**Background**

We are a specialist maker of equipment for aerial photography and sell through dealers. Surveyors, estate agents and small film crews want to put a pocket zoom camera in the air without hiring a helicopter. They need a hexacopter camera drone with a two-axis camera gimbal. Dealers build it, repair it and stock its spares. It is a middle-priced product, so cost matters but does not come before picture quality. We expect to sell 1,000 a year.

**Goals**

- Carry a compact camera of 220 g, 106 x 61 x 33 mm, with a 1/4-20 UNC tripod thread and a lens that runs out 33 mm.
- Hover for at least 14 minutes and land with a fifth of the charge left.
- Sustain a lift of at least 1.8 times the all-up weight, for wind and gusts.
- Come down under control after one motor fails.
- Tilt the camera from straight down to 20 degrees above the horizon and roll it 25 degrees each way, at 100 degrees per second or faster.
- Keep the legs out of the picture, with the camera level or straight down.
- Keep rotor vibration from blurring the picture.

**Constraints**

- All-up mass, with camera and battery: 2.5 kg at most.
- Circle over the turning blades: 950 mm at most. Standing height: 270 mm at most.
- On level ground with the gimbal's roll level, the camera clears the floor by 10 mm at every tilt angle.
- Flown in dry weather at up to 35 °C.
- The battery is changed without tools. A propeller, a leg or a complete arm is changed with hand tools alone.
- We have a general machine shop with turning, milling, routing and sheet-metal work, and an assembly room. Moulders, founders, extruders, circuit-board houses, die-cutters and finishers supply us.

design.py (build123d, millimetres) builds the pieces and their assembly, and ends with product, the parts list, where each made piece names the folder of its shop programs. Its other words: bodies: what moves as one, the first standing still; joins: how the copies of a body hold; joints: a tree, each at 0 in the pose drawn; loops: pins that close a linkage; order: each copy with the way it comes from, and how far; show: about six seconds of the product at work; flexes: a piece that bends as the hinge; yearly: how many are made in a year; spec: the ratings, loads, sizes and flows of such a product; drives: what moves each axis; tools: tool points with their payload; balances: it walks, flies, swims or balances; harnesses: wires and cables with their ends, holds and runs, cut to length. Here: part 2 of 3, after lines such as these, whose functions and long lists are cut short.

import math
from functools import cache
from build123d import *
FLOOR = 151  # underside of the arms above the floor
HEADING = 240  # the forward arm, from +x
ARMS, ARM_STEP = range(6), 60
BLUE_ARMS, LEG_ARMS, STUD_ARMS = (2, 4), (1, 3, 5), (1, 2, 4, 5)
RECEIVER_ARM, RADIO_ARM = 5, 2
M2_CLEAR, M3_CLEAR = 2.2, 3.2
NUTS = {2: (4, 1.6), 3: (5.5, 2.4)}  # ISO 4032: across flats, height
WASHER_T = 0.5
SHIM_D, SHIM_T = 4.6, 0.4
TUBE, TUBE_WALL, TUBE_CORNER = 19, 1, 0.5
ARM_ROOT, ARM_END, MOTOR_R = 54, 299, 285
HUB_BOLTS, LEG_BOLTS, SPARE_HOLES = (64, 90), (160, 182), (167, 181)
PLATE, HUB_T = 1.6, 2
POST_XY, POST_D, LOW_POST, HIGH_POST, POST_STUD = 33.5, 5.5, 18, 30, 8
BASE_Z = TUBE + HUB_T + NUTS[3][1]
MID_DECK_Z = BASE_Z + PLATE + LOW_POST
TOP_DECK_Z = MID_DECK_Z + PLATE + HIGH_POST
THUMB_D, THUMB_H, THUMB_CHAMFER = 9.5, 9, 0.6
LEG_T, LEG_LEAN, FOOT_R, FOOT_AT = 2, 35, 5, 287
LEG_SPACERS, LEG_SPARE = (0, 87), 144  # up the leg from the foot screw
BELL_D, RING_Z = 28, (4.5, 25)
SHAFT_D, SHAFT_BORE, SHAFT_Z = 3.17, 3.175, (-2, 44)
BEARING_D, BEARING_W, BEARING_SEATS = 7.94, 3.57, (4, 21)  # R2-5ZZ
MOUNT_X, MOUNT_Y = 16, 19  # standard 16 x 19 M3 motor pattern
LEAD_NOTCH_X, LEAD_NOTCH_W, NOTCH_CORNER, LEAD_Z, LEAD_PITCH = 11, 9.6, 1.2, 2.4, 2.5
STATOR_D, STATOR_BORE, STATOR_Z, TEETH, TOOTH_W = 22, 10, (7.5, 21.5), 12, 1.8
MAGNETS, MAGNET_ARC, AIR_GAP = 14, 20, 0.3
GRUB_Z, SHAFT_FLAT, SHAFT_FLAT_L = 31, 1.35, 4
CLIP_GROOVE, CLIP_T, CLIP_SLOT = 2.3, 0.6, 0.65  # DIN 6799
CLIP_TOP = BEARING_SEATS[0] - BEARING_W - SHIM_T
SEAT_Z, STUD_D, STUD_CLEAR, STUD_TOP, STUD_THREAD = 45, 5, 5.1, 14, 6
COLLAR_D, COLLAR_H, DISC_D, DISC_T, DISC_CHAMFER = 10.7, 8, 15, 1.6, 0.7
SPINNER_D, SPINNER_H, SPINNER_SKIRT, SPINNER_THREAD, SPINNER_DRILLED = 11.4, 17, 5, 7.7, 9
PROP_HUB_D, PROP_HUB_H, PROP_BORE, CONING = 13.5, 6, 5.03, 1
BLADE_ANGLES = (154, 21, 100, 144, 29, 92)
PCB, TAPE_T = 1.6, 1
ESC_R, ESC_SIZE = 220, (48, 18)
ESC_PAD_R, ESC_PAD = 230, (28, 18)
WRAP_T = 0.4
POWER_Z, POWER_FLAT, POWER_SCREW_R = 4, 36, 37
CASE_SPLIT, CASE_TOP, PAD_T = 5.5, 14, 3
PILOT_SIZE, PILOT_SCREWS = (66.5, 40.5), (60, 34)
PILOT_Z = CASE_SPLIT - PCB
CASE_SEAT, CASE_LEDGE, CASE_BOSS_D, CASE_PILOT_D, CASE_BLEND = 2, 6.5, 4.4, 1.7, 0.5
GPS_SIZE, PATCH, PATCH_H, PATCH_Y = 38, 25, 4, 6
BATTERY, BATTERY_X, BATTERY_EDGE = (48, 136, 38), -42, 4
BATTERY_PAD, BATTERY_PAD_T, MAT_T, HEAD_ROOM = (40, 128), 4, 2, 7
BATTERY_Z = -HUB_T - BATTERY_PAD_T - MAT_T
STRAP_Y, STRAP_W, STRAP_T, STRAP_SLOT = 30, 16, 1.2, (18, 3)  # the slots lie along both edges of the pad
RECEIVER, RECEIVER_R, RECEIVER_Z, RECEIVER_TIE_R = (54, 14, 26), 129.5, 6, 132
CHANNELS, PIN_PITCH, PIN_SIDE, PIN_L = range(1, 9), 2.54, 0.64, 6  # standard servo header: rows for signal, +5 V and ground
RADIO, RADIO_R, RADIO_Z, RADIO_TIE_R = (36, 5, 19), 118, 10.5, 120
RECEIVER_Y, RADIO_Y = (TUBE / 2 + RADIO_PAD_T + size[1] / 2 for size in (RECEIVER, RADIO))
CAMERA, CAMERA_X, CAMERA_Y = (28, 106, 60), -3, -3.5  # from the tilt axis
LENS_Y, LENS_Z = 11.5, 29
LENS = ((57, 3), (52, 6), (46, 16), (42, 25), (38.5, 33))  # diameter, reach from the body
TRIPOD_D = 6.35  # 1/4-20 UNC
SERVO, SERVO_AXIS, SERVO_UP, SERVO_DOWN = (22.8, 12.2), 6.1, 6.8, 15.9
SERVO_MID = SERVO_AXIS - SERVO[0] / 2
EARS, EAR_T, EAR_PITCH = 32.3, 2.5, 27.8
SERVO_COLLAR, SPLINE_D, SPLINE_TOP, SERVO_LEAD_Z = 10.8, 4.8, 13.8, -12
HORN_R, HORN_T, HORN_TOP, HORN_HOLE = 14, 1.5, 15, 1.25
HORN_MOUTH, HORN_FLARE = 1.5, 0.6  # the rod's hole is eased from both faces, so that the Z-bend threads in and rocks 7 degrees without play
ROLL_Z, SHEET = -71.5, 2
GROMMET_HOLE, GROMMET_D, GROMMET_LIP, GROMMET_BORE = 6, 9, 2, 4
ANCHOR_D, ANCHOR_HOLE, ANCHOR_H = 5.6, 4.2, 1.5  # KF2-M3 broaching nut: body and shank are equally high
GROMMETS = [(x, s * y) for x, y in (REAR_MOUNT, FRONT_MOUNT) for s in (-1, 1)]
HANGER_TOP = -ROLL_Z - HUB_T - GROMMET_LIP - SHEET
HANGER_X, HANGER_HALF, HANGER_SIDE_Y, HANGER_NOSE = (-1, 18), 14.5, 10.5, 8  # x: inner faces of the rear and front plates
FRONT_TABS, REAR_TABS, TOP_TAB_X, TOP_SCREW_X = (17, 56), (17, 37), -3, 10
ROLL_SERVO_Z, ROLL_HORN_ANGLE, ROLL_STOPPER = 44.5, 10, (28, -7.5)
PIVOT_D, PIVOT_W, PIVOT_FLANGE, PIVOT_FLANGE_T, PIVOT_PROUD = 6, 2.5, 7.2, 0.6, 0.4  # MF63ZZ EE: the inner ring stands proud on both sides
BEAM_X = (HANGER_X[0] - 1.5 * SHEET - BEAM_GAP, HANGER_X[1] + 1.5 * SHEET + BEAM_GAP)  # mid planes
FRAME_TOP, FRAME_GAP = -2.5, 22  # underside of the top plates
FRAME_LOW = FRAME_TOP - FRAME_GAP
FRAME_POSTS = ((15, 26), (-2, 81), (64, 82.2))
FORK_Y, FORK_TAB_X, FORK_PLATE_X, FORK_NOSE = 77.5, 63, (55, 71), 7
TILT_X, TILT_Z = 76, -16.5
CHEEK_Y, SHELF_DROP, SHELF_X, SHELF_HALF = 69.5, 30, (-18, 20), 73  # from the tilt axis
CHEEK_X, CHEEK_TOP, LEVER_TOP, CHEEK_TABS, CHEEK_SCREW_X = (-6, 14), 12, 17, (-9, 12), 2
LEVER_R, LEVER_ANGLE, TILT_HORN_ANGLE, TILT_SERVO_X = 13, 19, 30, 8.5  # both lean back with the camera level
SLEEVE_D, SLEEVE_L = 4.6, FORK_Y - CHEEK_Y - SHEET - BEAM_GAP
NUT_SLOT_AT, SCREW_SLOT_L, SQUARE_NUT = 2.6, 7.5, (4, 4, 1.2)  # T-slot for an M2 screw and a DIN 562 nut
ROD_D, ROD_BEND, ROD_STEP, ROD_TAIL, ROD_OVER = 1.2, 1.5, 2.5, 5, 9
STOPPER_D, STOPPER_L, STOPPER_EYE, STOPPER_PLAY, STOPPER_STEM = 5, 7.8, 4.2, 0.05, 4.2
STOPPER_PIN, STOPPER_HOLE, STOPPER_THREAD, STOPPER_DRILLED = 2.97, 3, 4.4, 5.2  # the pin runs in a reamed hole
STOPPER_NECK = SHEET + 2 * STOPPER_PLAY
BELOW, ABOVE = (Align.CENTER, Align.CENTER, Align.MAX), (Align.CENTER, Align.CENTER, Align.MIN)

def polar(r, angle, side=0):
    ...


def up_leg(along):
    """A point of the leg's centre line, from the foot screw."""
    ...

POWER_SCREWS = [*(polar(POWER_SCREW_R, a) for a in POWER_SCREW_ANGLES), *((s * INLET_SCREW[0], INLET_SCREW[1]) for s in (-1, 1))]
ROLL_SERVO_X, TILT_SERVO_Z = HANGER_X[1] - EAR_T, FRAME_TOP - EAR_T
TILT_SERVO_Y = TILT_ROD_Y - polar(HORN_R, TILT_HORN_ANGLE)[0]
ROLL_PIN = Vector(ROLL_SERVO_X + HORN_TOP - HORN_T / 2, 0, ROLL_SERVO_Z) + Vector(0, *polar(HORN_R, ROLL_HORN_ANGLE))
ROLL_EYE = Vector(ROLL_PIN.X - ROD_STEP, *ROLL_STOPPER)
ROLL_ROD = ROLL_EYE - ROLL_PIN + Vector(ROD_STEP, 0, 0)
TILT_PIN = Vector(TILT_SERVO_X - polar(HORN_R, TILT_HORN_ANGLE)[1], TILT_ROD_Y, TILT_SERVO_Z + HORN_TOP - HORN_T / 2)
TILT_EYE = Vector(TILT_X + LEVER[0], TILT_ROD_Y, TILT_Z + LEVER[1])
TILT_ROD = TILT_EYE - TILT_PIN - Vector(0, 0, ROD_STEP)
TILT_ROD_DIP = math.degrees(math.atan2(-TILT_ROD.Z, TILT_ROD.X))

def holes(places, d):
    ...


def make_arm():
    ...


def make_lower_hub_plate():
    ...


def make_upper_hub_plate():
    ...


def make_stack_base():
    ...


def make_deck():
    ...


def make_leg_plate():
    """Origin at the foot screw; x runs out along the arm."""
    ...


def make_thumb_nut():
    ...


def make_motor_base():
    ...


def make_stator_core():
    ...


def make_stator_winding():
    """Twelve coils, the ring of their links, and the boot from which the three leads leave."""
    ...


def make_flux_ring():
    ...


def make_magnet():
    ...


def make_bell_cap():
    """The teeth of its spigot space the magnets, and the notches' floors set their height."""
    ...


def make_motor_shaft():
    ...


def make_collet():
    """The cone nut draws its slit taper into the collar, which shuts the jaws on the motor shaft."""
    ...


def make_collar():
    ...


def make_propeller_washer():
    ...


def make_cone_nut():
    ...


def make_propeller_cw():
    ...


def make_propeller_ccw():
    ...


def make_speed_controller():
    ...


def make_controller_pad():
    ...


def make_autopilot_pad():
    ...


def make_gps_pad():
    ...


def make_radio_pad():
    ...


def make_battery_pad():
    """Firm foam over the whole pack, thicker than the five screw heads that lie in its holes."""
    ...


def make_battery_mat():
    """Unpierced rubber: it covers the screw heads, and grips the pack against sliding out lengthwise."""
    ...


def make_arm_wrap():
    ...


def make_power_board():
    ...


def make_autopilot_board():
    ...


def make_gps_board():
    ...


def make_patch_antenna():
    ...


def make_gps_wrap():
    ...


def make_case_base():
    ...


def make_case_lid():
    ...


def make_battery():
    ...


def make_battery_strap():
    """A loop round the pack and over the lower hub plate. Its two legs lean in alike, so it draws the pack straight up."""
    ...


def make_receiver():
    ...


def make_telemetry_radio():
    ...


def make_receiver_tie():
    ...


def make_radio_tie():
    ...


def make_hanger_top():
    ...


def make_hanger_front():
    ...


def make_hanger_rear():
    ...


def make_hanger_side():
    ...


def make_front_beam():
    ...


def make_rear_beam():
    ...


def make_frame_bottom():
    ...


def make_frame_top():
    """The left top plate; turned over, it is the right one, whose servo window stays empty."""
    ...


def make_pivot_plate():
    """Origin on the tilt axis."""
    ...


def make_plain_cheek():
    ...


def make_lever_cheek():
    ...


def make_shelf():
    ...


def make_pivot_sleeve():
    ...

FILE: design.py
def make_rod_stopper():
    """A swivel that grips the pushrod: barrel above z = 0, grooved stem below."""
    with BuildPart() as stopper:
        Cylinder(STOPPER_D / 2, STOPPER_L, align=ABOVE)
        Cylinder(STOPPER_PIN / 2, STOPPER_STEM, align=BELOW)
        chamfer(stopper.edges().sort_by(Axis.Z)[0], 0.3)
        with BuildSketch(Plane.XY.offset(-STOPPER_NECK)):
            Circle(2)
            Circle(CLIP_GROOVE / 2, mode=Mode.SUBTRACT)
        extrude(amount=-CLIP_SLOT, mode=Mode.SUBTRACT)
        with Locations(Pos(0, 0, STOPPER_EYE) * Rot(0, 90, 0)):
            Hole(ROD_D / 2 + 0.05)
        with Locations((0, 0, STOPPER_L)):
            Hole(1, STOPPER_THREAD)
            Hole(0.8, STOPPER_DRILLED)
    return stopper.part


def pushrod(length, dip):
    """Origin in the horn's hole, which lies along z; the long leg runs along x on the +z side and dips by dip."""
    reach, drop = polar(length + ROD_OVER, dip)
    with BuildPart() as rod:
        with BuildLine(Plane.XZ):
            FilletPolyline((-ROD_TAIL, -ROD_STEP), (0, -ROD_STEP), (0, ROD_STEP), (reach, ROD_STEP - drop), radius=ROD_BEND)
        with BuildSketch(Plane.YZ.offset(-ROD_TAIL)):
            with Locations((0, -ROD_STEP)):
                Circle(ROD_D / 2)
        sweep()
    return rod.part


def make_roll_pushrod():
    return pushrod(ROLL_ROD.length, 0)


def make_tilt_pushrod():
    return pushrod(TILT_ROD.length, TILT_ROD_DIP)


def make_servo_case():
    with BuildPart() as case:
        with BuildSketch(Plane.XY.offset(-SERVO_DOWN)):
            with Locations((SERVO_MID, 0)):
                RectangleRounded(*SERVO, 0.8)
        extrude(amount=SERVO_UP + SERVO_DOWN)
        with BuildSketch():
            with Locations((SERVO_MID, 0)):
                RectangleRounded(EARS, SERVO[1], 1)
                holes([(s * EAR_PITCH / 2, 0) for s in (-1, 1)], M2_CLEAR)
        extrude(amount=EAR_T)
        with BuildSketch(Plane.XY.offset(SERVO_UP)):  # covers of the last two gears
            Circle(5.8)
            with Locations((-6.6, 0)):
                Circle(2.8)
        extrude(amount=SERVO_COLLAR - SERVO_UP)
        with Locations((0, 0, SERVO_COLLAR)):
            Hole(SPLINE_D / 2 + 0.05, 6)
    return case.part


def make_servo_output():
    with BuildPart() as output:
        with Locations((0, 0, SPLINE_TOP)):
            Cylinder(SPLINE_D / 2, SPLINE_TOP - SERVO_COLLAR + 6, align=BELOW)  # 21-tooth spline
            Hole(1, 5)
    return output.part


def make_servo_horn():
    with BuildPart() as horn:
        with BuildSketch(Plane.XY.offset(HORN_TOP)):
            Circle(3.8)
            Polygon((0, -3.4), (HORN_R, -2.2), (HORN_R, 2.2), (0, 3.4), align=None)
            with Locations((HORN_R, 0)):
                Circle(2.2)
            holes([(HORN_R - 3 * k, 0) for k in range(3)], HORN_HOLE)
        extrude(amount=-HORN_T)
        with Locations(Pos(HORN_R, 0, HORN_TOP), Pos(HORN_R, 0, HORN_TOP - HORN_T) * Rot(180, 0, 0)):
            Cone(HORN_HOLE / 2, HORN_MOUTH / 2, HORN_FLARE, align=BELOW, mode=Mode.SUBTRACT)
        with Locations((0, 0, HORN_TOP)):
            Cylinder(3.8, HORN_TOP - SERVO_COLLAR - 0.5, align=BELOW)
            Hole(M2_CLEAR / 2)
        Cylinder(SPLINE_D / 2, SPLINE_TOP, align=ABOVE, mode=Mode.SUBTRACT)
    return horn.part


def make_camera():
    """Origin under the middle of the body; it looks along +x with the lens run out."""
    deep, wide, high = CAMERA
    with BuildPart() as camera:
        Box(*CAMERA, align=ABOVE)
        fillet(camera.edges().filter_by(Axis.Z), 7)
        fillet(camera.faces().sort_by(Axis.Z)[-1].edges(), 4)
        fillet(camera.faces().sort_by(Axis.Z)[0].edges(), 1.5)
        with BuildSketch(Plane.XY.offset(high - 5)):  # seam under the top cover
            Rectangle(deep + 1, wide + 1)
            RectangleRounded(deep - 0.8, wide - 0.8, 6.6, mode=Mode.SUBTRACT)
        extrude(amount=0.5, mode=Mode.SUBTRACT)
        with BuildSketch(Plane.XZ.offset(-23)):  # the flash's seam runs on over the front edge
            with Locations((deep / 2, high)):
                Rectangle(12, 10)
            with Locations((0, high / 2)):
                RectangleRounded(deep - 0.8, high - 0.8, 3.6, mode=Mode.SUBTRACT)
        extrude(amount=-0.5, mode=Mode.SUBTRACT)
        with Locations((5, 17, high)):  # microphone
            Hole(1, 0.8)
        with Locations(Plane.YZ.offset(deep / 2) * Pos(LENS_Y, LENS_Z)):
            for d, reach in LENS:
                Cylinder(d / 2, reach - 1, align=ABOVE)
                with Locations((0, 0, reach - 1)):
                    Cone(d / 2, d / 2 - 1, 1, align=ABOVE)
        with BuildSketch(Plane.YZ.offset(deep / 2 + LENS[-1][1])):  # window of the lens cover
            with Locations((LENS_Y, LENS_Z)):
                RectangleRounded(26, 21, 5)
        extrude(amount=-4, mode=Mode.SUBTRACT)
        with Locations(Plane.YZ.offset(deep / 2 + LENS[-1][1] - 4) * Pos(LENS_Y, LENS_Z)):  # front element
            Cone(9.5, 6, 1.5, align=ABOVE)
        with BuildSketch(Plane.YZ.offset(deep / 2)):  # finger bar and focus lamp
            with Locations((-38, 20)):
                SlotOverall(30, 4, rotation=90)
        extrude(amount=2)
        with Locations(Plane.YZ.offset(deep / 2) * Pos(-17, 49)):
            Hole(1.8, 0.8)
        with Locations((4, -31, high)):  # zoom ring with its lever, and the shutter button
            Cylinder(7, 1.5, align=ABOVE)
            Cylinder(4.2, 2.6, align=ABOVE)
            with Locations((7, 0)):
                Box(4, 3, 4)
        with BuildSketch(Plane.XY.offset(high - 1)):  # power button
            with Locations((3, -44)):
                SlotOverall(8, 4)
        extrude(amount=1.6)
        with BuildSketch(Plane.XY.offset(high)):  # seam round the flash
            with Locations((1, 35)):
                RectangleRounded(15, 24, 2)
                RectangleRounded(14, 23, 1.5, mode=Mode.SUBTRACT)
        extrude(amount=-0.5, mode=Mode.SUBTRACT)
        with BuildSketch(Plane.YZ.offset(-deep / 2)):  # screen and two dials
            with Locations((12, 29)):
                Rectangle(62, 47)
            with Locations((-34, 44), (-34, 20)):
                Circle(9)
                Circle(8, mode=Mode.SUBTRACT)
        extrude(amount=0.5, mode=Mode.SUBTRACT)
        with Locations((-CAMERA_X, LENS_Y)):  # tripod socket, 1/4-20 UNC
            Cylinder(TRIPOD_D / 2, 6.5, align=ABOVE, mode=Mode.SUBTRACT)
    return camera.part


# ---------------------------------------------------------------- standard parts

@cache
def ring(bore, outside, length):
    with BuildPart() as sleeve:
        Cylinder(outside / 2, length, align=ABOVE)
        Hole(bore / 2)
    return sleeve.part


@cache
def cap_screw(length):
    """ISO 4762 M3."""
    with BuildPart() as screw:
        Cylinder(2.75, 3, align=ABOVE)
        chamfer(screw.edges().sort_by(Axis.Z)[-1], 0.3)
        Cylinder(1.5, length, align=BELOW)
        with BuildSketch(Plane.XY.offset(3)):
            RegularPolygon(1.25, 6, major_radius=False)
        extrude(amount=-1.6, mode=Mode.SUBTRACT)
    return screw.part


@cache
def pan_screw(d, length):
    """ISO 7045, and the tapping screw of the same head."""
    head, high = {2: (4, 1.6), 2.2: (4.2, 1.8), 3: (5.6, 2.4)}[d]
    with BuildPart() as screw:
        Cylinder(head / 2, high, align=ABOVE)
        fillet(screw.edges().sort_by(Axis.Z)[-1], 0.55 * high)
        Cylinder(d / 2, length, align=BELOW)
        with BuildSketch(Plane.XY.offset(high)):
            Rectangle(0.9 * d, 0.22 * d)
            Rectangle(0.22 * d, 0.9 * d)
        extrude(amount=-0.55 * high, mode=Mode.SUBTRACT)
    return screw.part


@cache
def set_screw(d, length):
    with BuildPart() as screw:
        Cylinder(d / 2, length, align=BELOW)
        chamfer(screw.edges().sort_by(Axis.Z)[0], 0.12 * d)
        with BuildSketch():
            RegularPolygon(d / 4, 6, major_radius=False)
        extrude(amount=-0.4 * d, mode=Mode.SUBTRACT)
    return screw.part


@cache
def hex_nut(d, locking=False):
    flats, high = NUTS[d]
    with BuildPart() as nut:
        with BuildSketch():
            RegularPolygon(flats / 2, 6, major_radius=False)
        extrude(amount=high)
        if locking:
            with Locations((0, 0, high)):
                Cone(2.6, 2.2, 1.6, align=ABOVE)
        Hole(d / 2)
    return nut.part


def make_square_nut():
    with BuildPart() as nut:
        Box(*SQUARE_NUT, align=ABOVE)
        Hole(1)
    return nut.part


def make_e_clip():
    with BuildPart() as clip:
        with BuildSketch():
            Circle(3)
            Circle(CLIP_GROOVE / 2, mode=Mode.SUBTRACT)
            Rectangle(4, 1.9, align=(Align.MIN, Align.CENTER), mode=Mode.SUBTRACT)
        extrude(amount=CLIP_T)
    return clip.part


def outer_ring(bore, outside, width, flange=0):
    """The outer ring of a ball bearing with its two sunk shields; a flange lies at z = 0."""
    with BuildPart() as race:
        Cylinder(outside / 2, width, align=ABOVE)
        chamfer(race.edges().filter_by(GeomType.CIRCLE), 0.2)
        if flange:
            Cylinder(flange / 2, PIVOT_FLANGE_T, align=ABOVE)
        Hole(bore / 2)
        with Locations((0, 0, 0), (0, 0, width)):
            Cylinder(outside / 2 - 0.45, 0.4, mode=Mode.SUBTRACT)
    return race.part


def make_low_post():
    with BuildPart() as post:
        Cylinder(POST_D / 2, LOW_POST, align=ABOVE)
        Cylinder(1.5, LOW_POST + POST_STUD, align=ABOVE)
        Cylinder(1.5, 8, align=ABOVE, mode=Mode.SUBTRACT)
    return post.part


def make_grommet():
    with BuildPart() as grommet:
        with Locations((0, 0, -GROMMET_LIP), (0, 0, SHEET)):
            Cylinder(GROMMET_D / 2, GROMMET_LIP, align=ABOVE)
        fillet(grommet.edges().filter_by(GeomType.CIRCLE), 0.6)
        Cylinder(GROMMET_HOLE / 2, SHEET, align=ABOVE)
        Hole(GROMMET_BORE / 2)
    return grommet.part


def make_broaching_nut():
    with BuildPart() as nut:
        Cylinder(ANCHOR_D / 2, ANCHOR_H, align=ABOVE)
        Cylinder(ANCHOR_HOLE / 2, ANCHOR_H, align=BELOW)  # its knurl, 4.7 across, cuts into the plate
        Hole(1.5)
    return nut.part


def make_camera_screw():
    with BuildPart() as screw:
        Cylinder(6, 3, align=ABOVE)
        chamfer(screw.edges().sort_by(Axis.Z)[-1], 0.6)
        Cylinder(TRIPOD_D / 2, 7, align=BELOW)
        with Locations((0, 0, 3)):
            Box(12, 1.6, 3, mode=Mode.SUBTRACT)
    return screw.part


# ---------------------------------------------------------------- places

def facing(origin, z_dir, x_dir=None):
    return Plane(origin=origin, x_dir=x_dir, z_dir=z_dir).location


X, Y, Z = Vector(1, 0, 0), Vector(0, 1, 0), Vector(0, 0, 1)
OVER = Rot(180, 0, 0)
SIDES = (1, -1)
CRAFT = Pos(0, 0, FLOOR) * Rot(0, 0, HEADING)
ARM = [CRAFT * Rot(0, 0, k * ARM_STEP) for k in ARMS]
MOTOR = [arm * Pos(MOTOR_R, 0, TUBE) for arm in ARM]
ROTOR = [MOTOR[k] * Rot(0, 0, BLADE_ANGLES[k] - HEADING - k * ARM_STEP) for k in ARMS]
SEAT = [rotor * Pos(0, 0, SEAT_Z) for rotor in ROTOR]
LEGS = [ARM[k] for k in LEG_ARMS]
FOOT = Vector(FOOT_AT, 0, FOOT_R - FLOOR)
RUNGS = [FOOT + Vector(x, 0, z) for x, z in map(up_leg, LEG_SPACERS)]
POSTS = [CRAFT * Pos(sx * POST_XY, sy * POST_XY) for sx in SIDES for sy in SIDES]
STUDS = [ARM[k] * Pos(HUB_BOLTS[0], 0) for k in STUD_ARMS]
BOLTS = [arm * Pos(HUB_BOLTS[1], 0) for arm in ARM] + [ARM[k] * Pos(HUB_BOLTS[0], 0) for k in ARMS if k not in STUD_ARMS]
POWER_POSTS = [CRAFT * Pos(x, y) for x, y in POWER_SCREWS]
PILOT = CRAFT * Pos(0, 0, MID_DECK_Z + PLATE + PAD_T)
GPS = CRAFT * Pos(0, 0, TOP_DECK_Z + PLATE + PAD_T + WRAP_T)
RADIO_AT = ARM[RADIO_ARM] * Pos(RADIO_R, RADIO_Y, RADIO_Z)
BEARING_Z = (BEARING_SEATS[0] - BEARING_W, BEARING_SEATS[1])
GIMBAL = CRAFT * Pos(0, 0, ROLL_Z)
CRADLE = GIMBAL * Pos(TILT_X, 0, TILT_Z)
MOUNTS = [GIMBAL * Pos(x, y, HANGER_TOP) for x, y in GROMMETS]
SERVOS = [GIMBAL * facing((ROLL_SERVO_X, 0, ROLL_SERVO_Z), X, Z), GIMBAL * facing((TILT_SERVO_X, TILT_SERVO_Y, TILT_SERVO_Z), Z, -Y)]
HORNS = [SERVOS[0] * Rot(0, 0, ROLL_HORN_ANGLE - 90), SERVOS[1] * Rot(0, 0, 180 + TILT_HORN_ANGLE)]
EAR_HOLES = [servo * Pos(SERVO_MID + s * EAR_PITCH / 2, 0) for servo in SERVOS for s in SIDES]
FRAME_SPACERS = [GIMBAL * Pos(x, s * y, FRAME_LOW) for s in SIDES for x, y in FRAME_POSTS]
# A pivot's origin is the outer face of its bearing's flange, and z runs on through the bearing.
ROLL_PIVOTS = [GIMBAL * facing((x + s * (SHEET + PIVOT_FLANGE_T), 0, 0), X * -s) for x, s in zip(HANGER_X[::-1], SIDES)]
TILT_PIVOTS = [CRADLE * facing((0, s * (FORK_Y - SHEET / 2 - PIVOT_FLANGE_T), 0), Y * s) for s in SIDES]
PIVOTS = ROLL_PIVOTS + TILT_PIVOTS
# A T-slot's origin is on the edge of the slotted plate, and z runs into it.
T_SLOTS = ([GIMBAL * facing((TOP_SCREW_X, s * HANGER_SIDE_Y, HANGER_TOP), -Z, Y) for s in SIDES]
           + [CRADLE * facing((CHEEK_SCREW_X, s * CHEEK_Y, -SHELF_DROP), Z, Y) for s in SIDES])
STOPPERS = [GIMBAL * facing(ROLL_EYE - X * STOPPER_EYE, X, ROLL_ROD), GIMBAL * facing(TILT_EYE + Y * STOPPER_EYE, -Y, TILT_ROD)]

if __name__ == "__main__":
    arm_tube, deck, leg_plate, thumb_nut, low_post = make_arm(), make_deck(), make_leg_plate(), make_thumb_nut(), make_low_post()
    motor_base, stator_core, stator_winding, flux_ring = make_motor_base(), make_stator_core(), make_stator_winding(), make_flux_ring()
    magnet, bell_cap, motor_shaft, e_clip = make_magnet(), make_bell_cap(), make_motor_shaft(), make_e_clip()
    collet, collar, propeller_washer, cone_nut = make_collet(), make_collar(), make_propeller_washer(), make_cone_nut()
    propeller_cw, propeller_ccw = make_propeller_cw(), make_propeller_ccw()
    controller, controller_pad, arm_wrap = make_speed_controller(), make_controller_pad(), make_arm_wrap()
    battery_strap, radio_pad, grommet, hanger_side = make_battery_strap(), make_radio_pad(), make_grommet(), make_hanger_side()
    frame_top, pivot_plate, rod_stopper = make_frame_top(), make_pivot_plate(), make_rod_stopper()
    servo_case, servo_output, servo_horn = make_servo_case(), make_servo_output(), make_servo_horn()
    motor_race, pivot_race = outer_ring(4.8, BEARING_D, BEARING_W), outer_ring(4.2, PIVOT_D, PIVOT_W, PIVOT_FLANGE)
    shim = ring(M3_CLEAR, SHIM_D, SHIM_T)

    assembly = Compound(children=[
        CRAFT * Pos(0, 0, -HUB_T) * make_lower_hub_plate(),  # Lower hub plate-1
        CRAFT * Pos(0, 0, TUBE) * make_upper_hub_plate(),  # Upper hub plate-1
        *[ARM[k] * Pos(0, 0, TUBE / 2) * arm_tube for k in ARMS if k not in BLUE_ARMS],  # Black arm
        *[ARM[k] * Pos(0, 0, TUBE / 2) * arm_tube for k in BLUE_ARMS],  # Blue arm
        *[at * Pos(0, 0, -HUB_T) * OVER * cap_screw(28) for at in BOLTS],  # Arm bolt
        *[at * Pos(0, 0, -HUB_T) * OVER * cap_screw(35) for at in STUDS],  # Long arm bolt
        *[at * Pos(0, 0, TUBE + HUB_T) * hex_nut(3, True) for at in BOLTS],  # Arm nut
        *[at * Pos(0, 0, TUBE + HUB_T) * hex_nut(3) for at in STUDS],  # Stud nut
        *[leg * facing(FOOT + Y * y, -Y, X) * leg_plate for leg in LEGS for y in (TUBE / 2 + LEG_T, -TUBE / 2)],  # Leg plate
        *[leg * facing(at - Y * TUBE / 2, Y) * ring(3, 6, TUBE) for leg in LEGS for at in RUNGS],  # Leg spacer
        *[leg * facing(at + Y * s * (TUBE / 2 + LEG_T), Y * s) * pan_screw(3, 8) for leg in LEGS for s in SIDES for at in RUNGS],  # Leg screw
        *[leg * facing((r, TUBE / 2 + LEG_T, TUBE / 2), Y) * pan_screw(3, 30) for leg in LEGS for r in LEG_BOLTS],  # Leg bolt
        *[leg * facing((r, -TUBE / 2 - LEG_T, TUBE / 2), -Y) * hex_nut(3, True) for leg in LEGS for r in LEG_BOLTS],  # Leg nut
        CRAFT * Pos(0, 0, BASE_Z) * make_stack_base(),  # Stack base-1
        *[at * Pos(0, 0, BASE_Z + PLATE) * thumb_nut for at in STUDS],  # Thumb nut
        *[at * Pos(0, 0, BASE_Z + PLATE) * low_post for at in POSTS],  # Low post
        *[at * Pos(0, 0, MID_DECK_Z + PLATE) * ring(3, POST_D, HIGH_POST) for at in POSTS],  # High post
        *[CRAFT * Pos(0, 0, z) * deck for z in (MID_DECK_Z, TOP_DECK_Z)],  # Deck
        *[at * end * pan_screw(3, 8) for end in (Pos(0, 0, BASE_Z) * OVER, Pos(0, 0, TOP_DECK_Z + PLATE)) for at in POSTS],  # Post screw

        *[at * motor_base for at in MOTOR],  # Motor base
        *[at * stator_core for at in MOTOR],  # Stator core
        *[at * stator_winding for at in MOTOR],  # Stator winding
        *[at * Pos(0, 0, z) * motor_race for at in MOTOR for z in BEARING_Z],  # Motor bearing outer
        *[at * Pos(0, 0, z) * ring(SHAFT_BORE, 4.7, BEARING_W) for at in MOTOR for z in BEARING_Z],  # Motor bearing inner
        *[at * Pos(s * MOUNT_X / 2, 0, -TUBE_WALL) * OVER * cap_screw(5) for at in MOTOR for s in SIDES],  # Motor screw
        *[at * motor_shaft for at in ROTOR],  # Motor shaft
        *[at * Pos(0, 0, z) * shim for at in ROTOR for z in (CLIP_TOP, BEARING_Z[1] + BEARING_W)],  # Thrust washer
        *[at * Pos(0, 0, CLIP_TOP - CLIP_T) * e_clip for at in MOTOR],  # Shaft clip
        *[at * bell_cap for at in ROTOR],  # Bell cap
        *[at * facing((SHAFT_FLAT + 3, 0, GRUB_Z), X) * set_screw(3, 3) for at in ROTOR],  # Bell set screw
        *[at * Pos(0, 0, RING_Z[0]) * flux_ring for at in ROTOR],  # Flux ring
        *[at * Pos(0, 0, STATOR_Z[0]) * Rot(0, 0, 360 * n / MAGNETS - MAGNET_ARC / 2) * magnet for at in ROTOR for n in range(MAGNETS)],  # Magnet
        *[at * collet for at in SEAT[0::2]],  # Collet left-hand
        *[at * collet for at in SEAT[1::2]],  # Collet right-hand
        *[at * collar for at in SEAT],  # Collar
        *[at * Pos(0, 0, PROP_HUB_H / 2) * propeller_cw for at in SEAT[0::2]],  # Propeller CW
        *[at * Pos(0, 0, PROP_HUB_H / 2) * propeller_ccw for at in SEAT[1::2]],  # Propeller CCW
        *[at * Pos(0, 0, PROP_HUB_H) * propeller_washer for at in SEAT],  # Propeller washer
        *[at * Pos(0, 0, PROP_HUB_H + DISC_T) * cone_nut for at in SEAT[0::2]],  # Cone nut left-hand
        *[at * Pos(0, 0, PROP_HUB_H + DISC_T) * cone_nut for at in SEAT[1::2]],  # Cone nut right-hand

        *[at * Pos(ESC_PAD_R, 0, TUBE) * controller_pad for at in ARM],  # Controller pad
        *[at * Pos(ESC_R, 0, TUBE + TAPE_T) * controller for at in ARM],  # Speed controller
        *[at * arm_wrap for at in ARM],  # Arm wrap
        CRAFT * Pos(0, 0, POWER_Z) * make_power_board(),  # Power board-1
        *[at * ring(M3_CLEAR, 6, POWER_Z) for at in POWER_POSTS],  # Board spacer
        *[at * Pos(0, 0, -HUB_T) * OVER * pan_screw(3, 14) for at in POWER_POSTS],  # Board screw
        *[at * Pos(0, 0, POWER_Z + PCB) * hex_nut(3, True) for at in POWER_POSTS],  # Board nut
        CRAFT * Pos(BATTERY_X, 0, -HUB_T - BATTERY_PAD_T) * make_battery_pad(),  # Battery pad-1
        CRAFT * Pos(BATTERY_X, 0, BATTERY_Z) * make_battery_mat(),  # Battery mat-1
        CRAFT * Pos(BATTERY_X, 0, BATTERY_Z) * make_battery(),  # Battery-1
        *[CRAFT * Pos(BATTERY_X, s * STRAP_Y) * battery_strap for s in SIDES],  # Battery strap
        PILOT * Pos(0, 0, -PAD_T) * make_autopilot_pad(),  # Autopilot pad-1
        PILOT * make_case_base(),  # Case base-1
        PILOT * Pos(0, 0, PILOT_Z) * make_autopilot_board(),  # Autopilot board-1
        PILOT * Pos(0, 0, CASE_SPLIT) * make_case_lid(),  # Case lid-1
        *[PILOT * at * Pos(0, 0, CASE_SEAT) * OVER * pan_screw(2.2, 9.5) for at in GridLocations(*PILOT_SCREWS, 2, 2)],  # Case screw
        CRAFT * Pos(0, 0, TOP_DECK_Z + PLATE) * make_gps_pad(),  # GPS pad-1
        GPS * make_gps_board(),  # GPS board-1
        GPS * Pos(0, PATCH_Y, PCB) * make_patch_antenna(),  # Patch antenna-1
        GPS * make_gps_wrap(),  # GPS wrap-1
        *[ARM[k] * facing((r, TUBE / 2, TUBE / 2), Y, X) * radio_pad for k, r in ((RECEIVER_ARM, RECEIVER_R), (RADIO_ARM, RADIO_R))],  # Radio pad
        ARM[RECEIVER_ARM] * Pos(RECEIVER_R, RECEIVER_Y, RECEIVER_Z) * make_receiver(),  # Receiver-1
        ARM[RECEIVER_ARM] * Pos(RECEIVER_TIE_R, 0) * make_receiver_tie(),  # Receiver tie-1
        RADIO_AT * make_telemetry_radio(),  # Telemetry radio-1
        ARM[RADIO_ARM] * Pos(RADIO_TIE_R, 0) * make_radio_tie(),  # Radio tie-1

        GIMBAL * Pos(0, 0, HANGER_TOP) * make_hanger_top(),  # Hanger top-1
        *[at * grommet for at in MOUNTS],  # Grommet
        *[at * Pos(0, 0, -GROMMET_LIP) * ring(M3_CLEAR, GROMMET_BORE, SHEET + 2 * GROMMET_LIP) for at in MOUNTS],  # Grommet sleeve
        *[at * Pos(0, 0, -GROMMET_LIP - WASHER_T) * OVER * cap_screw(10) for at in MOUNTS],  # Hanger screw
        *[at * Pos(0, 0, -GROMMET_LIP) * OVER * ring(M3_CLEAR, 7, WASHER_T) for at in MOUNTS],  # Hanger washer
        *[CRAFT * Pos(x, y) * make_broaching_nut() for x, y in GROMMETS],  # Hanger nut
        GIMBAL * facing((HANGER_X[1], 0, 0), X, Y) * make_hanger_front(),  # Hanger front-1
        GIMBAL * facing((HANGER_X[0] - SHEET, 0, 0), X, Y) * make_hanger_rear(),  # Hanger rear-1
        *[GIMBAL * facing((0, s * HANGER_SIDE_Y + SHEET / 2, 0), -Y, X) * hanger_side for s in SIDES],  # Hanger side

        *[at * Pos(0, 0, -SHEET) * OVER * pan_screw(2, 8) for at in T_SLOTS],  # Slot screw
        *[at * Pos(0, 0, NUT_SLOT_AT) * make_square_nut() for at in T_SLOTS],  # Slot nut
        *[at * servo_case for at in SERVOS],  # Servo case
        *[at * servo_output for at in HORNS],  # Servo output
        *[at * servo_horn for at in HORNS],  # Servo horn
        *[at * Pos(0, 0, HORN_TOP) * pan_screw(2, 5) for at in HORNS],  # Horn screw
        *[at * Pos(0, 0, EAR_T + SHEET) * pan_screw(2, 8) for at in EAR_HOLES],  # Servo screw
        *[at * OVER * Rot(0, 0, 90) * hex_nut(2) for at in EAR_HOLES],  # Servo nut
        *[at * pivot_race for at in PIVOTS],  # Pivot bearing outer
        *[at * Pos(0, 0, -PIVOT_PROUD) * ring(3, 4.1, PIVOT_W + 2 * PIVOT_PROUD) for at in PIVOTS],  # Pivot bearing inner
        *[at * Pos(0, 0, PIVOT_W + PIVOT_PROUD) * hex_nut(3, True) for at in PIVOTS],  # Pivot nut
        *[at * Pos(0, 0, -PIVOT_PROUD - SHEET) * OVER * pan_screw(3, 10) for at in ROLL_PIVOTS],  # Roll pivot screw
        *[at * Pos(0, 0, -PIVOT_PROUD - SLEEVE_L) * make_pivot_sleeve() for at in TILT_PIVOTS],  # Pivot sleeve
        *[at * Pos(0, 0, -PIVOT_PROUD - SLEEVE_L - SHEET) * OVER * pan_screw(3, 16) for at in TILT_PIVOTS],  # Tilt pivot screw
        GIMBAL * facing((BEAM_X[1] - SHEET / 2, 0, 0), X, Y) * make_front_beam(),  # Front beam-1
        GIMBAL * facing((BEAM_X[0] - SHEET / 2, 0, 0), X, Y) * make_rear_beam(),  # Rear beam-1
        GIMBAL * Pos(0, 0, FRAME_LOW - SHEET) * make_frame_bottom(),  # Frame bottom-1
        GIMBAL * Pos(0, 0, FRAME_TOP) * frame_top,  # Frame top-1
        GIMBAL * Pos(0, 0, FRAME_TOP + SHEET) * OVER * frame_top,  # Frame top-2
        *[at * ring(3, 6, FRAME_GAP) for at in FRAME_SPACERS],  # Frame spacer
        *[at * end * pan_screw(3, 8) for end in (Pos(0, 0, -SHEET) * OVER, Pos(0, 0, FRAME_GAP + SHEET)) for at in FRAME_SPACERS],  # Frame screw
        *[CRADLE * facing((0, s * FORK_Y + SHEET / 2, 0), -Y, X) * pivot_plate for s in SIDES],  # Pivot plate
        CRADLE * facing((0, CHEEK_Y + SHEET / 2, 0), -Y, X) * make_lever_cheek(),  # Lever cheek-1
        CRADLE * facing((0, -CHEEK_Y + SHEET / 2, 0), -Y, X) * make_plain_cheek(),  # Plain cheek-1
        CRADLE * Pos(0, 0, -SHELF_DROP - SHEET) * make_shelf(),  # Shelf-1
        CRADLE * Pos(CAMERA_X, CAMERA_Y, -SHELF_DROP) * make_camera(),  # Camera-1
        CRADLE * Pos(0, CAMERA_Y + LENS_Y, -SHELF_DROP - SHEET) * OVER * make_camera_screw(),  # Camera screw-1
        GIMBAL * facing(ROLL_PIN, -X, ROLL_ROD) * make_roll_pushrod(),  # Roll pushrod-1
        GIMBAL * Pos(TILT_PIN) * make_tilt_pushrod(),  # Tilt pushrod-1
        *[at * rod_stopper for at in STOPPERS],  # Rod stopper
        *[at * Pos(0, 0, STOPPER_L) * set_screw(2, 3) for at in STOPPERS],  # Stopper screw
        *[at * Pos(0, 0, -STOPPER_NECK - CLIP_T) * e_clip for at in STOPPERS],  # Stopper clip
    ])


# ---------------------------------------------------------------- product

def point(place, *xyz):
    return [round(v, 3) for v in (place * Pos(*xyz)).position]


def way(place, *xyz):
    return [round(v, 5) for v in ((place * Pos(*xyz)).position - place.position).normalized()]


def copies(piece, *numbers):
    return [f"{piece}-{n}" for n in numbers]


def batch(piece, count, k=0):
    """The k-th set of count copies."""
    return copies(piece, *range(k * count + 1, (k + 1) * count + 1))


def each(n, *pieces):
    return [f"{piece}-{n}" for piece in pieces]


def handed(piece, k):
    """Clockwise rotors have left-hand threads, so that drag tightens every cone nut."""
    return f"{piece} {HANDS[k % 2]}-hand-{k // 2 + 1}"


def thread(male, d, z0, z1, x=0, y=0):
    return {"male": male, "d": d, "pitch": {2: 0.4, 3: 0.5, 5: 0.8, TRIPOD_D: 1.27}[d], "from": [x, y, z0], "to": [x, y, z1]}


def made(folder, material, finish, **more):
    return {"folder": folder, "material": material, "finish": finish, **more}


def unit(name, material, finish, grams, **more):
    return {"bought": name, "material": material, "finish": finish, "grams": grams, **more}


GLASS_EPOXY = "FR4"  # the airframe's plates and the one that the gimbal hangs by: unclad, the flame-retardant G10
LAMINATE = "phenolic laminate"
ALLOY, BLACK, G10, CARBON = "aluminium 6061-T6", "black anodised", "#141415 plastic", "#202123 plastic"
STATOR = "wound stator for brushless motor 2214, 12 teeth, 880 KV, 11.1 V 15 A, 20 A for 30 s, three 18 AWG leads"
MOTOR_BEARING, PIVOT_BEARING = "ball bearing R2-5ZZ 3.175 x 7.94 x 3.57", "flanged ball bearing MF63ZZ EE 3 x 6 x 2.5, extended inner ring 3.3 wide"
MICRO_SERVO = "hobby servo micro 16 g, metal gears, 5 V, 0.31 N m, 180 degrees"
HANDS = ("left", "right")
ARM_NAMES = ["Black arm-1", "Black arm-2", "Blue arm-1", "Black arm-3", "Blue arm-2", "Black arm-4"]

pieces = {
    "Lower hub plate": made("lower_hub_plate", GLASS_EPOXY, G10),
    "Upper hub plate": made("upper_hub_plate", GLASS_EPOXY, G10),
    "Black arm": made("arm", "aluminium 6063-T6", BLACK),
    "Blue arm": made("arm", "aluminium 6063-T6", "#123f8c anodised"),
    "Leg plate": made("leg_plate", GLASS_EPOXY, G10),
    "Stack base": made("stack_base", GLASS_EPOXY, G10),
    "Deck": made("deck", GLASS_EPOXY, G10),
    "Thumb nut": made("thumb_nut", ALLOY, BLACK, threads=[thread(False, 3, 0, THUMB_H)]),
    "Motor base": made("motor_base", ALLOY, BLACK),
    "Motor shaft": made("motor_shaft", "stainless steel 420", "stainless steel"),
    "Bell cap": made("bell_cap", ALLOY, BLACK),
    "Flux ring": made("flux_ring", "mild steel S235", "black paint"),
    **{f"Collet {hand}-hand": made(f"collet_{hand}", "aluminium 7075-T6", "aluminium", threads=[thread(True, STUD_D, STUD_THREAD, STUD_TOP)]) for hand in HANDS},
    "Collar": made("collar", ALLOY, BLACK),
    "Propeller CW": made("propeller_cw", "PA6-GF30", "#b4b7bd plastic"),
    "Propeller CCW": made("propeller_ccw", "PA6-GF30", "#b4b7bd plastic"),
    "Propeller washer": made("propeller_washer", ALLOY, BLACK),
    **{f"Cone nut {hand}-hand": made(f"cone_nut_{hand}", ALLOY, BLACK, threads=[thread(False, STUD_D, 0, SPINNER_THREAD)]) for hand in HANDS},
    "Speed controller": made("speed_controller", "FR4", "black"),
    "Power board": made("power_board", "FR4", "black"),
    "Autopilot board": made("autopilot_board", "FR4", "black"),
    "GPS board": made("gps_board", "FR4", "blue"),
    "Case base": made("case_base", "ABS", "#1b1b1d plastic"),
    "Case lid": made("case_lid", "ABS", "#1b1b1d plastic"),
    "Controller pad": made("controller_pad", "silicone", "grey rubber"),  # the grade is a ceramic-filled gap pad of 3 W/(m K)
    "Autopilot pad": made("autopilot_pad", "foam", "black foam"),
    "GPS pad": made("gps_pad", "foam", "black foam"),
    "Radio pad": made("radio_pad", "foam", "black foam"),
    "Battery pad": made("battery_pad", "foam", "black foam"),
    "Battery mat": made("battery_mat", "rubber EPDM", "black rubber"),
    "Hanger top": made("hanger_top", GLASS_EPOXY, CARBON),
    **{name: made(name.lower().replace(" ", "_"), LAMINATE, CARBON) for name in (
        "Hanger front", "Hanger rear", "Hanger side", "Front beam", "Rear beam", "Frame bottom", "Frame top", "Pivot plate",
        "Lever cheek", "Plain cheek", "Shelf")},
    "Pivot sleeve": made("pivot_sleeve", "brass C360", "nickel"),
    "Rod stopper": made("rod_stopper", "brass C360", "nickel"),
    "Roll pushrod": made("roll_pushrod", "stainless spring steel 301", "stainless steel"),
    "Tilt pushrod": made("tilt_pushrod", "stainless spring steel 301", "stainless steel", flexible=True),

    "Stator core": unit(STATOR, "electrical steel", "#5d8a63 paint", 14),
    "Stator winding": unit(STATOR, "copper", "copper", 12),
    "Magnet": unit("neodymium arc magnet N42SH 14 x 4.2 x 1.5", "neodymium", "nickel", 0.65),
    "Motor bearing outer": unit(MOTOR_BEARING, "bearing steel", "steel", 0.6),
    "Motor bearing inner": unit(MOTOR_BEARING, "bearing steel", "steel", 0.2),
    "Pivot bearing outer": unit(PIVOT_BEARING, "bearing steel", "steel", 0.25),
    "Pivot bearing inner": unit(PIVOT_BEARING, "bearing steel", "steel", 0.1),
    "Servo case": unit(MICRO_SERVO, "pa6, glass-filled", "black plastic", 14.4),
    "Servo output": unit(MICRO_SERVO, "brass", "brass", 1, threads=[thread(False, 2, SPLINE_TOP, SPLINE_TOP - 5)]),
    "Servo horn": unit(MICRO_SERVO, "pom", "#c9c9c4 plastic", 0.4),
    "Camera": unit("compact zoom camera 106 x 61 x 33 with its own cell", "aluminium and plastic", "#17181a paint", 220,
                   threads=[thread(False, TRIPOD_D, 0, 6.5, -CAMERA_X, LENS_Y)]),
    "Battery": unit("lithium polymer battery pack 3S 11.1 V 6600 mAh 25C, 8 AWG lead with XT90", "lithium polymer", "#16337f plastic", 490),
    "Receiver": unit("radio receiver 2.4 GHz, 8 channels, 5 V 0.1 A", "ABS", "#1d1b1b plastic", 15),
    "Telemetry radio": unit("telemetry radio module 915 MHz, 5 V 0.1 A", "FR4", "#14584a plastic", 6),
    "Patch antenna": unit("ceramic GPS patch antenna 25 x 25 x 4", "silvered ceramic", "#d9c7b0 plastic", 10),
    "Arm wrap": unit("adhesive PVC tape, yellow, 70 wide", "PVC", "#e8cf52 plastic", 3, flexible=True),
    "GPS wrap": unit("adhesive PVC tape, yellow, 47 wide", "PVC", "#e8cf52 plastic", 2, flexible=True),
    "Battery strap": unit("hook-and-loop strap 16 x 250", "nylon webbing", "black fabric", 3, flexible=True),
    "Receiver tie": unit("cable tie 4.8 x 200, nylon, 220 N", "pa66", "black plastic", 1.2, flexible=True),
    "Radio tie": unit("cable tie 4.8 x 160, nylon, 220 N", "pa66", "black plastic", 1, flexible=True),
    "Grommet": unit("anti-vibration grommet, bore 4, for a 6 mm hole in a 2 mm panel", "rubber", "black rubber", 0.3),
    "Grommet sleeve": unit("round spacer M3 x 6, bore 3.2, outside 4, brass", "brass", "brass", 0.25),
    "Hanger nut": unit("broaching nut M3 for laminate, knurled shank, KF2", "steel", "steel", 0.3, threads=[thread(False, 3, -ANCHOR_H, ANCHOR_H)]),
    "Leg spacer": unit("threaded round spacer M3 x 19, nylon", "PA6", "black plastic", 0.5, threads=[thread(False, 3, 0, TUBE)]),
    "Frame spacer": unit("threaded round spacer M3 x 22, nylon", "PA6", "#d8d8d2 plastic", 0.55, threads=[thread(False, 3, 0, FRAME_GAP)]),
    "High post": unit("threaded round spacer M3 x 30, nylon", "PA6", "black plastic", 0.6, threads=[thread(False, 3, 0, HIGH_POST)]),
    "Low post": unit("threaded round spacer M3 x 18, male-female, nylon", "PA6", "black plastic", 0.5,
                     threads=[thread(False, 3, 0, 8), thread(True, 3, LOW_POST, LOW_POST + POST_STUD)]),
    "Board spacer": unit("round spacer M3 x 4, bore 3.2, outside 6, nylon", "PA6", "white plastic", 0.1),
    "Thrust washer": unit("thrust washer 3.2 x 4.6 x 0.4, brass", "brass", "brass", 0.03),
    "Slot nut": unit("square nut M2, DIN 562", "steel", "steel", 0.12, threads=[thread(False, 2, 0, SQUARE_NUT[2])]),
    "Camera screw": unit("slotted camera screw 1/4-20 x 7, stainless", "stainless steel", "steel", 4, threads=[thread(True, TRIPOD_D, 0, -7)]),
    **{name: {"bought": standard} for name, standard in {
        "Arm bolt": "ISO4762 M3x28", "Long arm bolt": "ISO4762 M3x35", "Arm nut": "ISO10511 M3", "Stud nut": "ISO4032 M3",
        "Leg screw": "ISO7045 M3x8", "Leg bolt": "ISO7045 M3x30",
        "Leg nut": "ISO10511 M3", "Motor screw": "ISO4762 M3x5", "Shaft clip": "DIN6799 2.3", "Bell set screw": "ISO4026 M3x3",
        "Board screw": "ISO7045 M3x14", "Board nut": "ISO10511 M3", "Case screw": "TAPPING 2.2x9.5", "Hanger screw": "ISO4762 M3x10",
        "Hanger washer": "ISO7089 M3", "Slot screw": "ISO7045 M2x8", "Horn screw": "ISO7045 M2x5",
        "Servo screw": "ISO7045 M2x8", "Servo nut": "ISO4032 M2", "Pivot nut": "ISO10511 M3", "Roll pivot screw": "ISO7045 M3x10",
        "Tilt pivot screw": "ISO7045 M3x16", "Stopper screw": "ISO4026 M2x3", "Stopper clip": "DIN6799 2.3"}.items()},
    **dict.fromkeys(("Post screw", "Frame screw"), {"bought": "ISO7045 M3x8", "finish": "blackened steel"}),
}

bodies = {
    "airframe": ["Lower hub plate-1"],
    **{f"rotor {k + 1}": [*each(k + 1, "Motor shaft", "Shaft clip", "Bell cap", "Bell set screw", "Flux ring", "Collar", "Propeller washer"),
                          handed("Collet", k), handed("Cone nut", k),
                          f"Propeller {'CCW' if k % 2 else 'CW'}-{k // 2 + 1}", *batch("Magnet", MAGNETS, k), *batch("Motor bearing inner", 2, k),
                          *batch("Thrust washer", 2, k)] for k in ARMS},
    "roll frame": ["Front beam-1", "Rear beam-1", "Frame bottom-1", *batch("Frame top", 2), *batch("Pivot plate", 2), *batch("Frame spacer", 6),
                   *batch("Frame screw", 12), *batch("Roll pivot screw", 2), *batch("Pivot nut", 2),
                   *batch("Pivot bearing inner", 2), *batch("Pivot bearing outer", 2, 1), "Servo case-2", *batch("Servo screw", 2, 1), *batch("Servo nut", 2, 1)],
    "cradle": ["Shelf-1", "Lever cheek-1", "Plain cheek-1", "Camera-1", "Camera screw-1", *batch("Slot screw", 2, 1), *batch("Slot nut", 2, 1),
               *batch("Tilt pivot screw", 2), *batch("Pivot sleeve", 2), *batch("Pivot bearing inner", 2, 1), *batch("Pivot nut", 2, 1)],
    "roll horn": each(1, "Servo output", "Servo horn", "Horn screw"),
    "tilt horn": each(2, "Servo output", "Servo horn", "Horn screw"),
    "roll rod": ["Roll pushrod-1", *each(1, "Rod stopper", "Stopper screw", "Stopper clip")],
    "tilt stopper": each(2, "Rod stopper", "Stopper screw", "Stopper clip"),
    "tilt rod": ["Tilt pushrod-1"],
}


def arm_joins(k):
    base, shaft, cap, bell, board, pad = each(k + 1, "Motor base", "Motor shaft", "Bell cap", "Flux ring", "Speed controller", "Controller pad")
    return [[f"Stator core-{k + 1}", base, "glue"], [cap, bell, "glue"],
            [handed("Collet", k), shaft, "clamp"],  # shut by its taper and the cone nut, with no screw across the slit
            *([race, base, "glue"] for race in batch("Motor bearing outer", 2, k)),
            *([race, shaft, "press"] for race in batch("Motor bearing inner", 2, k)),  # a push fit: each ring is kept by its own balls, and the shaft draws out
            *([pole, bell, "glue"] for pole in batch("Magnet", MAGNETS, k)),
            [pad, ARM_NAMES[k], "glue"], [board, pad, "glue"], [f"Arm wrap-{k + 1}", ARM_NAMES[k], "glue"]]


joins = [
    *(join for k in ARMS for join in arm_joins(k)),
    *([a, b, "glue"] for a, b in (  # the pads are adhesive on both faces
        ("Autopilot pad-1", "Deck-1"), ("Case base-1", "Autopilot pad-1"), ("GPS pad-1", "Deck-2"), ("GPS wrap-1", "GPS pad-1"),
        ("Patch antenna-1", "GPS board-1"), ("Battery pad-1", "Lower hub plate-1"), ("Radio pad-1", ARM_NAMES[RECEIVER_ARM]), ("Receiver-1", "Radio pad-1"),
        ("Radio pad-2", ARM_NAMES[RADIO_ARM]), ("Telemetry radio-1", "Radio pad-2"), ("Battery mat-1", "Battery pad-1"))),
    ["Patch antenna-1", "GPS board-1", "solder"],
    ["GPS wrap-1", "GPS board-1", "glue"], ["Receiver tie-1", "Receiver-1", "tie"], ["Radio tie-1", ARM_NAMES[RADIO_ARM], "tie"],
    *([strap, held, "tie"] for strap in batch("Battery strap", 2) for held in ("Battery-1", "Lower hub plate-1")),
    *([plate, side, "glue"] for plate in ("Hanger front-1", "Hanger rear-1") for side in batch("Hanger side", 2)),  # epoxy in the mortises
    *([nut, "Lower hub plate-1", "press"] for nut in batch("Hanger nut", 4)),
    *([race, plate, "glue"] for race, plate in zip(batch("Pivot bearing outer", 4), ("Hanger front-1", "Hanger rear-1", *batch("Pivot plate", 2)))),
]

UP, DOWN = [0, 0, 1], [0, 0, -1]
FORE, AFT, PORT, STARBOARD = (way(CRAFT, d) for d in (X, -X, Y, -Y))


def put(names, side=None, travel=40):
    return {"put": [names] if isinstance(names, str) else names, **({"from": side, "travel": travel} if side else {})}


def arm_steps(k):
    """Bell and motor are built aside, and then go on the arm. Each magnet slides up the ring into its notch in the cap.
    A tube pushes the upper bearing onto the shaft by its inner ring, and backs the lower one as the bell, held by its shaft, goes into the base."""
    n, outer, inner, washers = k + 1, batch("Motor bearing outer", 2, k), batch("Motor bearing inner", 2, k), batch("Thrust washer", 2, k)
    return [
        {"group": f"bell {n}", "steps": [
            put(f"Flux ring-{n}"), put(f"Bell cap-{n}", UP), put(batch("Magnet", MAGNETS, k), DOWN), put(f"Motor shaft-{n}", UP, 50),
            put(f"Bell set screw-{n}", way(ROTOR[k], X), 20), put(washers[1], DOWN), put([outer[1], inner[1]], DOWN)]},
        {"group": f"motor {n}", "steps": [
            put(f"Motor base-{n}"), put([outer[0], inner[0]], DOWN), put(each(n, "Stator core", "Stator winding"), UP),
            put(f"@bell {n}", UP), put(washers[0], DOWN), put(f"Shaft clip-{n}", way(ARM[k], -X), 25)]},
        {"group": f"arm {n}", "steps": [
            put(ARM_NAMES[k]), put(f"@motor {n}", UP), put(batch("Motor screw", 2, k), DOWN), put(f"Controller pad-{n}", UP, 60),
            put(f"Speed controller-{n}", UP, 60), {"put": [f"Arm wrap-{n}"], "in_place": "wound"}]}]


def leg_steps(k):
    left, right, plates, screws = way(LEGS[k], Y), way(LEGS[k], -Y), batch("Leg plate", 2, k), batch("Leg screw", 4, k)
    return [{"group": f"leg {k + 1}", "steps": [put(plates[0]), put(batch("Leg spacer", 2, k), right), put(screws[:2], left), put(plates[1], right), put(screws[2:], right)]},
            put(f"@leg {k + 1}", DOWN), put(batch("Leg bolt", 2, k), left), put(batch("Leg nut", 2, k), right, 15)]


def roll_pivot_steps(n, beam):
    """A beam is screwed to its bearing before the frame is closed round it, while the nut lies open from below and both sides."""
    out = way(ROLL_PIVOTS[n - 1], -Z)
    return [put(beam, out), put(f"Roll pivot screw-{n}", out, 30), {"put": [f"Pivot nut-{n}"], "path": [[-7 * v for v in out], [0, 0, -45]]}]


def tilt_pivot_steps(n):
    """Sleeve, pivot plate and nut are strung in turn on the screw that stands out of the cheek."""
    out, inward = way(TILT_PIVOTS[n - 1], Z), way(TILT_PIVOTS[n - 1], -Z)
    return [put(f"Tilt pivot screw-{n}", inward, 30), put(f"Pivot sleeve-{n}", out, 20), put(f"@pivot plate {n}", out, 20), put(f"Pivot nut-{n + 2}", out, 20)]


def lowered(name, lift, side):
    """Brought in from the side, and let down on its tabs."""
    return {"put": [name], "path": [[0, 0, lift], [80 * v for v in side]]}


def stopper_steps(n):
    return [put(f"Rod stopper-{n}", way(STOPPERS[n - 1], Z), 15), put(f"Stopper clip-{n}", way(STOPPERS[n - 1], -X), 25)]


def linkage_steps(n, rod):
    """The horn goes on the centred servo; the Z-bend is hooked into it and the long leg is threaded through the stopper."""
    out = way(SERVOS[n - 1], Z)
    return [put(f"Servo horn-{n}", out, 15), put(f"Horn screw-{n}", out, 15), {"put": [rod], "in_place": "threaded"}, put(f"Stopper screw-{n}", way(STOPPERS[n - 1], Z), 15)]


# Bolts through the tubes are drawn to 0.3 N m and the cone nuts to 1.5 N m. Metal threads that have no nylon insert, but for the cone nuts
# and the camera screw, get removable threadlocker, which the joins leave out
# Each finished bell is balanced with putty between its magnets, and each propeller by scraping its heavy blade, to grade G 16; neither is drawn
order = [
    *(step for k in ARMS for step in arm_steps(k)),
    *({"group": f"pivot plate {n}", "steps": [put(f"Pivot plate-{n}"), put(each(n + 2, "Pivot bearing outer", "Pivot bearing inner"), side, 15)]}
      for n, side in ((1, STARBOARD), (2, PORT))),
    {"group": "cradle", "steps": [
        put("Shelf-1"), put(["Lever cheek-1", "Plain cheek-1"], UP), put("Slot nut-3", PORT, 10), put("Slot nut-4", STARBOARD, 10), put(batch("Slot screw", 2, 1), DOWN),
        *stopper_steps(2), *tilt_pivot_steps(1), *tilt_pivot_steps(2)]},
    {"group": "tilt drive", "steps": [
        put("Frame top-1"), put(each(2, "Servo case", "Servo output"), DOWN), put(batch("Servo screw", 2, 1), UP), put(batch("Servo nut", 2, 1), DOWN)]},
    {"group": "frame bottom", "steps": [put("Frame bottom-1"), put(batch("Frame spacer", 6), UP), put(batch("Frame screw", 6), DOWN)]},
    {"group": "front beam", "steps": [put("Front beam-1"), *stopper_steps(1)]},
    {"group": "gimbal", "steps": [
        put("Hanger front-1"), put(each(1, "Pivot bearing outer", "Pivot bearing inner"), FORE), put(batch("Hanger side", 2), AFT), put("Hanger rear-1", AFT),
        put(each(2, "Pivot bearing outer", "Pivot bearing inner"), AFT),
        *roll_pivot_steps(1, "@front beam"), *roll_pivot_steps(2, "Rear beam-1"), put("@frame bottom", DOWN),
        lowered("@cradle", 4, FORE), lowered("@tilt drive", 24, PORT), lowered("Frame top-2", 4, STARBOARD), put(batch("Frame screw", 6, 1), UP, 80),
        put(each(1, "Servo case", "Servo output"), AFT, 50), put(batch("Servo screw", 2), FORE, 30), put(batch("Servo nut", 2), AFT),
        put("Slot nut-1", PORT, 10), put("Slot nut-2", STARBOARD, 10), put("Hanger top-1", UP), put(batch("Slot screw", 2), UP),
        put(batch("Grommet", 4), UP), put(batch("Grommet sleeve", 4), UP),
        *linkage_steps(1, "Roll pushrod-1"), *linkage_steps(2, "Tilt pushrod-1")]},
    {"group": "autopilot", "steps": [put("Case base-1"), put("Autopilot board-1", UP), put("Case lid-1", UP), put(batch("Case screw", 4), DOWN)]},
    {"group": "gps", "steps": [put("GPS board-1"), put("Patch antenna-1", UP), {"put": ["GPS wrap-1"], "in_place": "wound"}]},
    {"group": "stack", "steps": [
        put("Stack base-1"), put(batch("Low post", 4), UP), put(batch("Post screw", 4), DOWN), put("Deck-1", UP), put(batch("High post", 4), UP),
        put("Autopilot pad-1", UP), put("@autopilot", UP)]},

    put("Lower hub plate-1"), put(batch("Hanger nut", 4), UP), put(batch("Board screw", len(POWER_SCREWS)), DOWN), {"put": batch("Battery strap", 2), "in_place": "threaded"},
    put(batch("Board spacer", len(POWER_SCREWS)), UP), put("Power board-1", UP), put(batch("Board nut", len(POWER_SCREWS)), UP),
    *(put(f"@arm {k + 1}", UP, 100) for k in ARMS),
    put(batch("Arm bolt", 8) + batch("Long arm bolt", 4), DOWN, 120), put("Upper hub plate-1", UP, 60), put(batch("Arm nut", 8) + batch("Stud nut", 4), UP),
    *(step for k in range(len(LEGS)) for step in leg_steps(k)),
    *({"put": [layer], "path": [[0, 0, -12], [140 * v for v in STARBOARD]]} for layer in ("Battery pad-1", "Battery mat-1")),
    put("@gimbal", DOWN), put(batch("Hanger washer", 4), DOWN, 110), put(batch("Hanger screw", 4), DOWN, 110),
    put("@stack", UP, 60), put(batch("Thumb nut", 4), UP),
    put("Radio pad-1", way(ARM[RECEIVER_ARM], Y), 30), put("Receiver-1", way(ARM[RECEIVER_ARM], Y), 30), {"put": ["Receiver tie-1"], "in_place": "tied"},
    put("Radio pad-2", way(ARM[RADIO_ARM], Y), 30), put("Telemetry radio-1", way(ARM[RADIO_ARM], Y), 30), {"put": ["Radio tie-1"], "in_place": "tied"},
    put("Deck-2", UP), put(batch("Post screw", 4, 1), UP), put("GPS pad-1", UP), put("@gps", UP),
    put("Camera-1", FORE, 60), put("Camera screw-1", DOWN, 15), put("Battery-1", STARBOARD, 115),
    put([handed("Collet", k) for k in ARMS], UP), put(batch("Collar", 6), UP), put(batch("Propeller CW", 3) + batch("Propeller CCW", 3), UP),
    put(batch("Propeller washer", 6), UP), put([handed("Cone nut", k) for k in ARMS], UP),
]


def socket(board, ref, **more):
    return {"board": board, "ref": ref, **more}


def terminal(copy, by, place, at, out, row=Z, **more):
    return {"on": copy, "by": by, "at": point(place, *at), "out": way(place, out), "row": way(place, row), **more}


def led(place, *points):
    return [point(place, *p) for p in points]


def link(name, after, a, b, via, size, cores, run=(), **more):
    """A harness from end a to end b. cores: net, pin at a, pin at b, colour, amps."""
    return {"name": name, "after": after, "ends": {"a": a, "b": b}, "runs": [{"via": ["a", *via, "b"], **dict(run)}],
            "wires": [[net, f"a.{first}", f"b.{second}", f"{size} {colour}", amps] for net, first, second, colour, amps in cores], **more}


def arm_harnesses(k):
    """Supply and throttle leads run inside the tube, over the leg bolts and on either side of the hub bolts.
    A dab of silicone, put in through a spare hole, takes the pull off the solder lands.
    The motor's leads are soldered to the controller: in their order it turns anticlockwise, and on clockwise rotors the first two cross."""
    n, arm, board = k + 1, ARM[k], f"Speed controller-{k + 1}"
    slant, motor_leads = way(arm, -1, 0, -1), (1, 2, 3) if k % 2 else (2, 1, 3)
    return [
        link(f"Supply {n}", f"Controller pad-{n}", socket("Power board-1", f"J{n}", after=f"@arm {n}"), socket(board, "J1", out=slant),
             [137, *led(arm, (62, -5, 10), (92, -5, 12), (125, -4, 13), (160, -3, 14.5)), "relief", 27], "AWG16 silicone",
             [("GND", 1, 1, "black", ROTOR_AMPS), (f"VBAT_{n}>VBAT", 2, 2, "red", ROTOR_AMPS)], {"dressed": True},
             holds={"relief": {"by": "glue", "on": ARM_NAMES[k], "at": point(arm, SPARE_HOLES[1], -2, 15), "along": way(arm, X), "after": board}}),
        link(f"Throttle {n}", f"Controller pad-{n}", socket("Power board-1", f"J{n + 10}", after=f"@arm {n}"), socket(board, "J2", out=slant),
             [174, *led(arm, (62, 5, 9), (92, 5, 12), (125, 4, 13), (160, 4, 14.5), (192, 4, 14))], "AWG26",
             [(f"OUT{n}>PWM", 1, 1, "white", SIGNAL), ("GND", 2, 2, "black", SIGNAL)], {"dressed": True, "cover": "twisted"}),
        link(f"Phases {n}", board, terminal(f"Stator winding-{n}", "lead", MOTOR[k], (-BELL_D / 2, 0, LEAD_Z), -X, Y, pitch=LEAD_PITCH),
             socket(board, "J3", out=way(arm, 3, 0, 1)), [29], "AWG18 silicone",
             [(f"PHASE_{phase}", lead, land, "black", PHASE_AMPS) for land, (phase, lead) in enumerate(zip("ABC", motor_leads), 1)])]


def servo_lead(name, n, after, via, run, **more):
    return link(name, after, socket("Power board-1", f"J{16 + n}", keyed="the roll lead is the short one"),
                terminal(f"Servo case-{n}", "lead", SERVOS[n - 1], (SERVO_AXIS, 0, SERVO_LEAD_Z), X, Y), via, "AWG26 silicone",
                [(f"OUT{6 + n}", 1, 1, "orange", SIGNAL), ("+5V", 2, 2, "red", 0.7), ("GND", 3, 3, "brown", 0.7)], run, **more)


def aerial(n, height, length, bend, tip):
    arm, y = ARM[RECEIVER_ARM], RECEIVER_Y - 3
    return {"name": f"Aerial {n}", "after": "Receiver tie-1",
            "ends": {"a": terminal("Receiver-1", "lead", arm, (RECEIVER_R + RECEIVER[0] / 2, y, height), X),
                     "b": {"by": "open", "at": point(arm, tip[0], y, tip[1]), "out": way(arm, -1, 0, 2)}},
            "runs": [["a", length, point(arm, bend[0], y, bend[1]), "b"]], "cables": [{"kind": "grey coax", "d": 1.1, "from": "a", "to": "b"}]}


def receiver_plug(by, rows, channels, row):
    """A housing on the receiver's pins, so many rows and channels off their middle."""
    at = (RECEIVER_R - RECEIVER[0] / 2, RECEIVER_Y + rows * PIN_PITCH, RECEIVER_Z + channels * PIN_PITCH)
    return terminal("Receiver-1", by, ARM[RECEIVER_ARM], at, -X, row)


ROTOR_AMPS, PHASE_AMPS, PACK_AMPS, SIGNAL = 15, 12, 60, 0.01
SLEEVED, BRAIDED = {"cover": "sleeve"}, {"cover": "braid"}
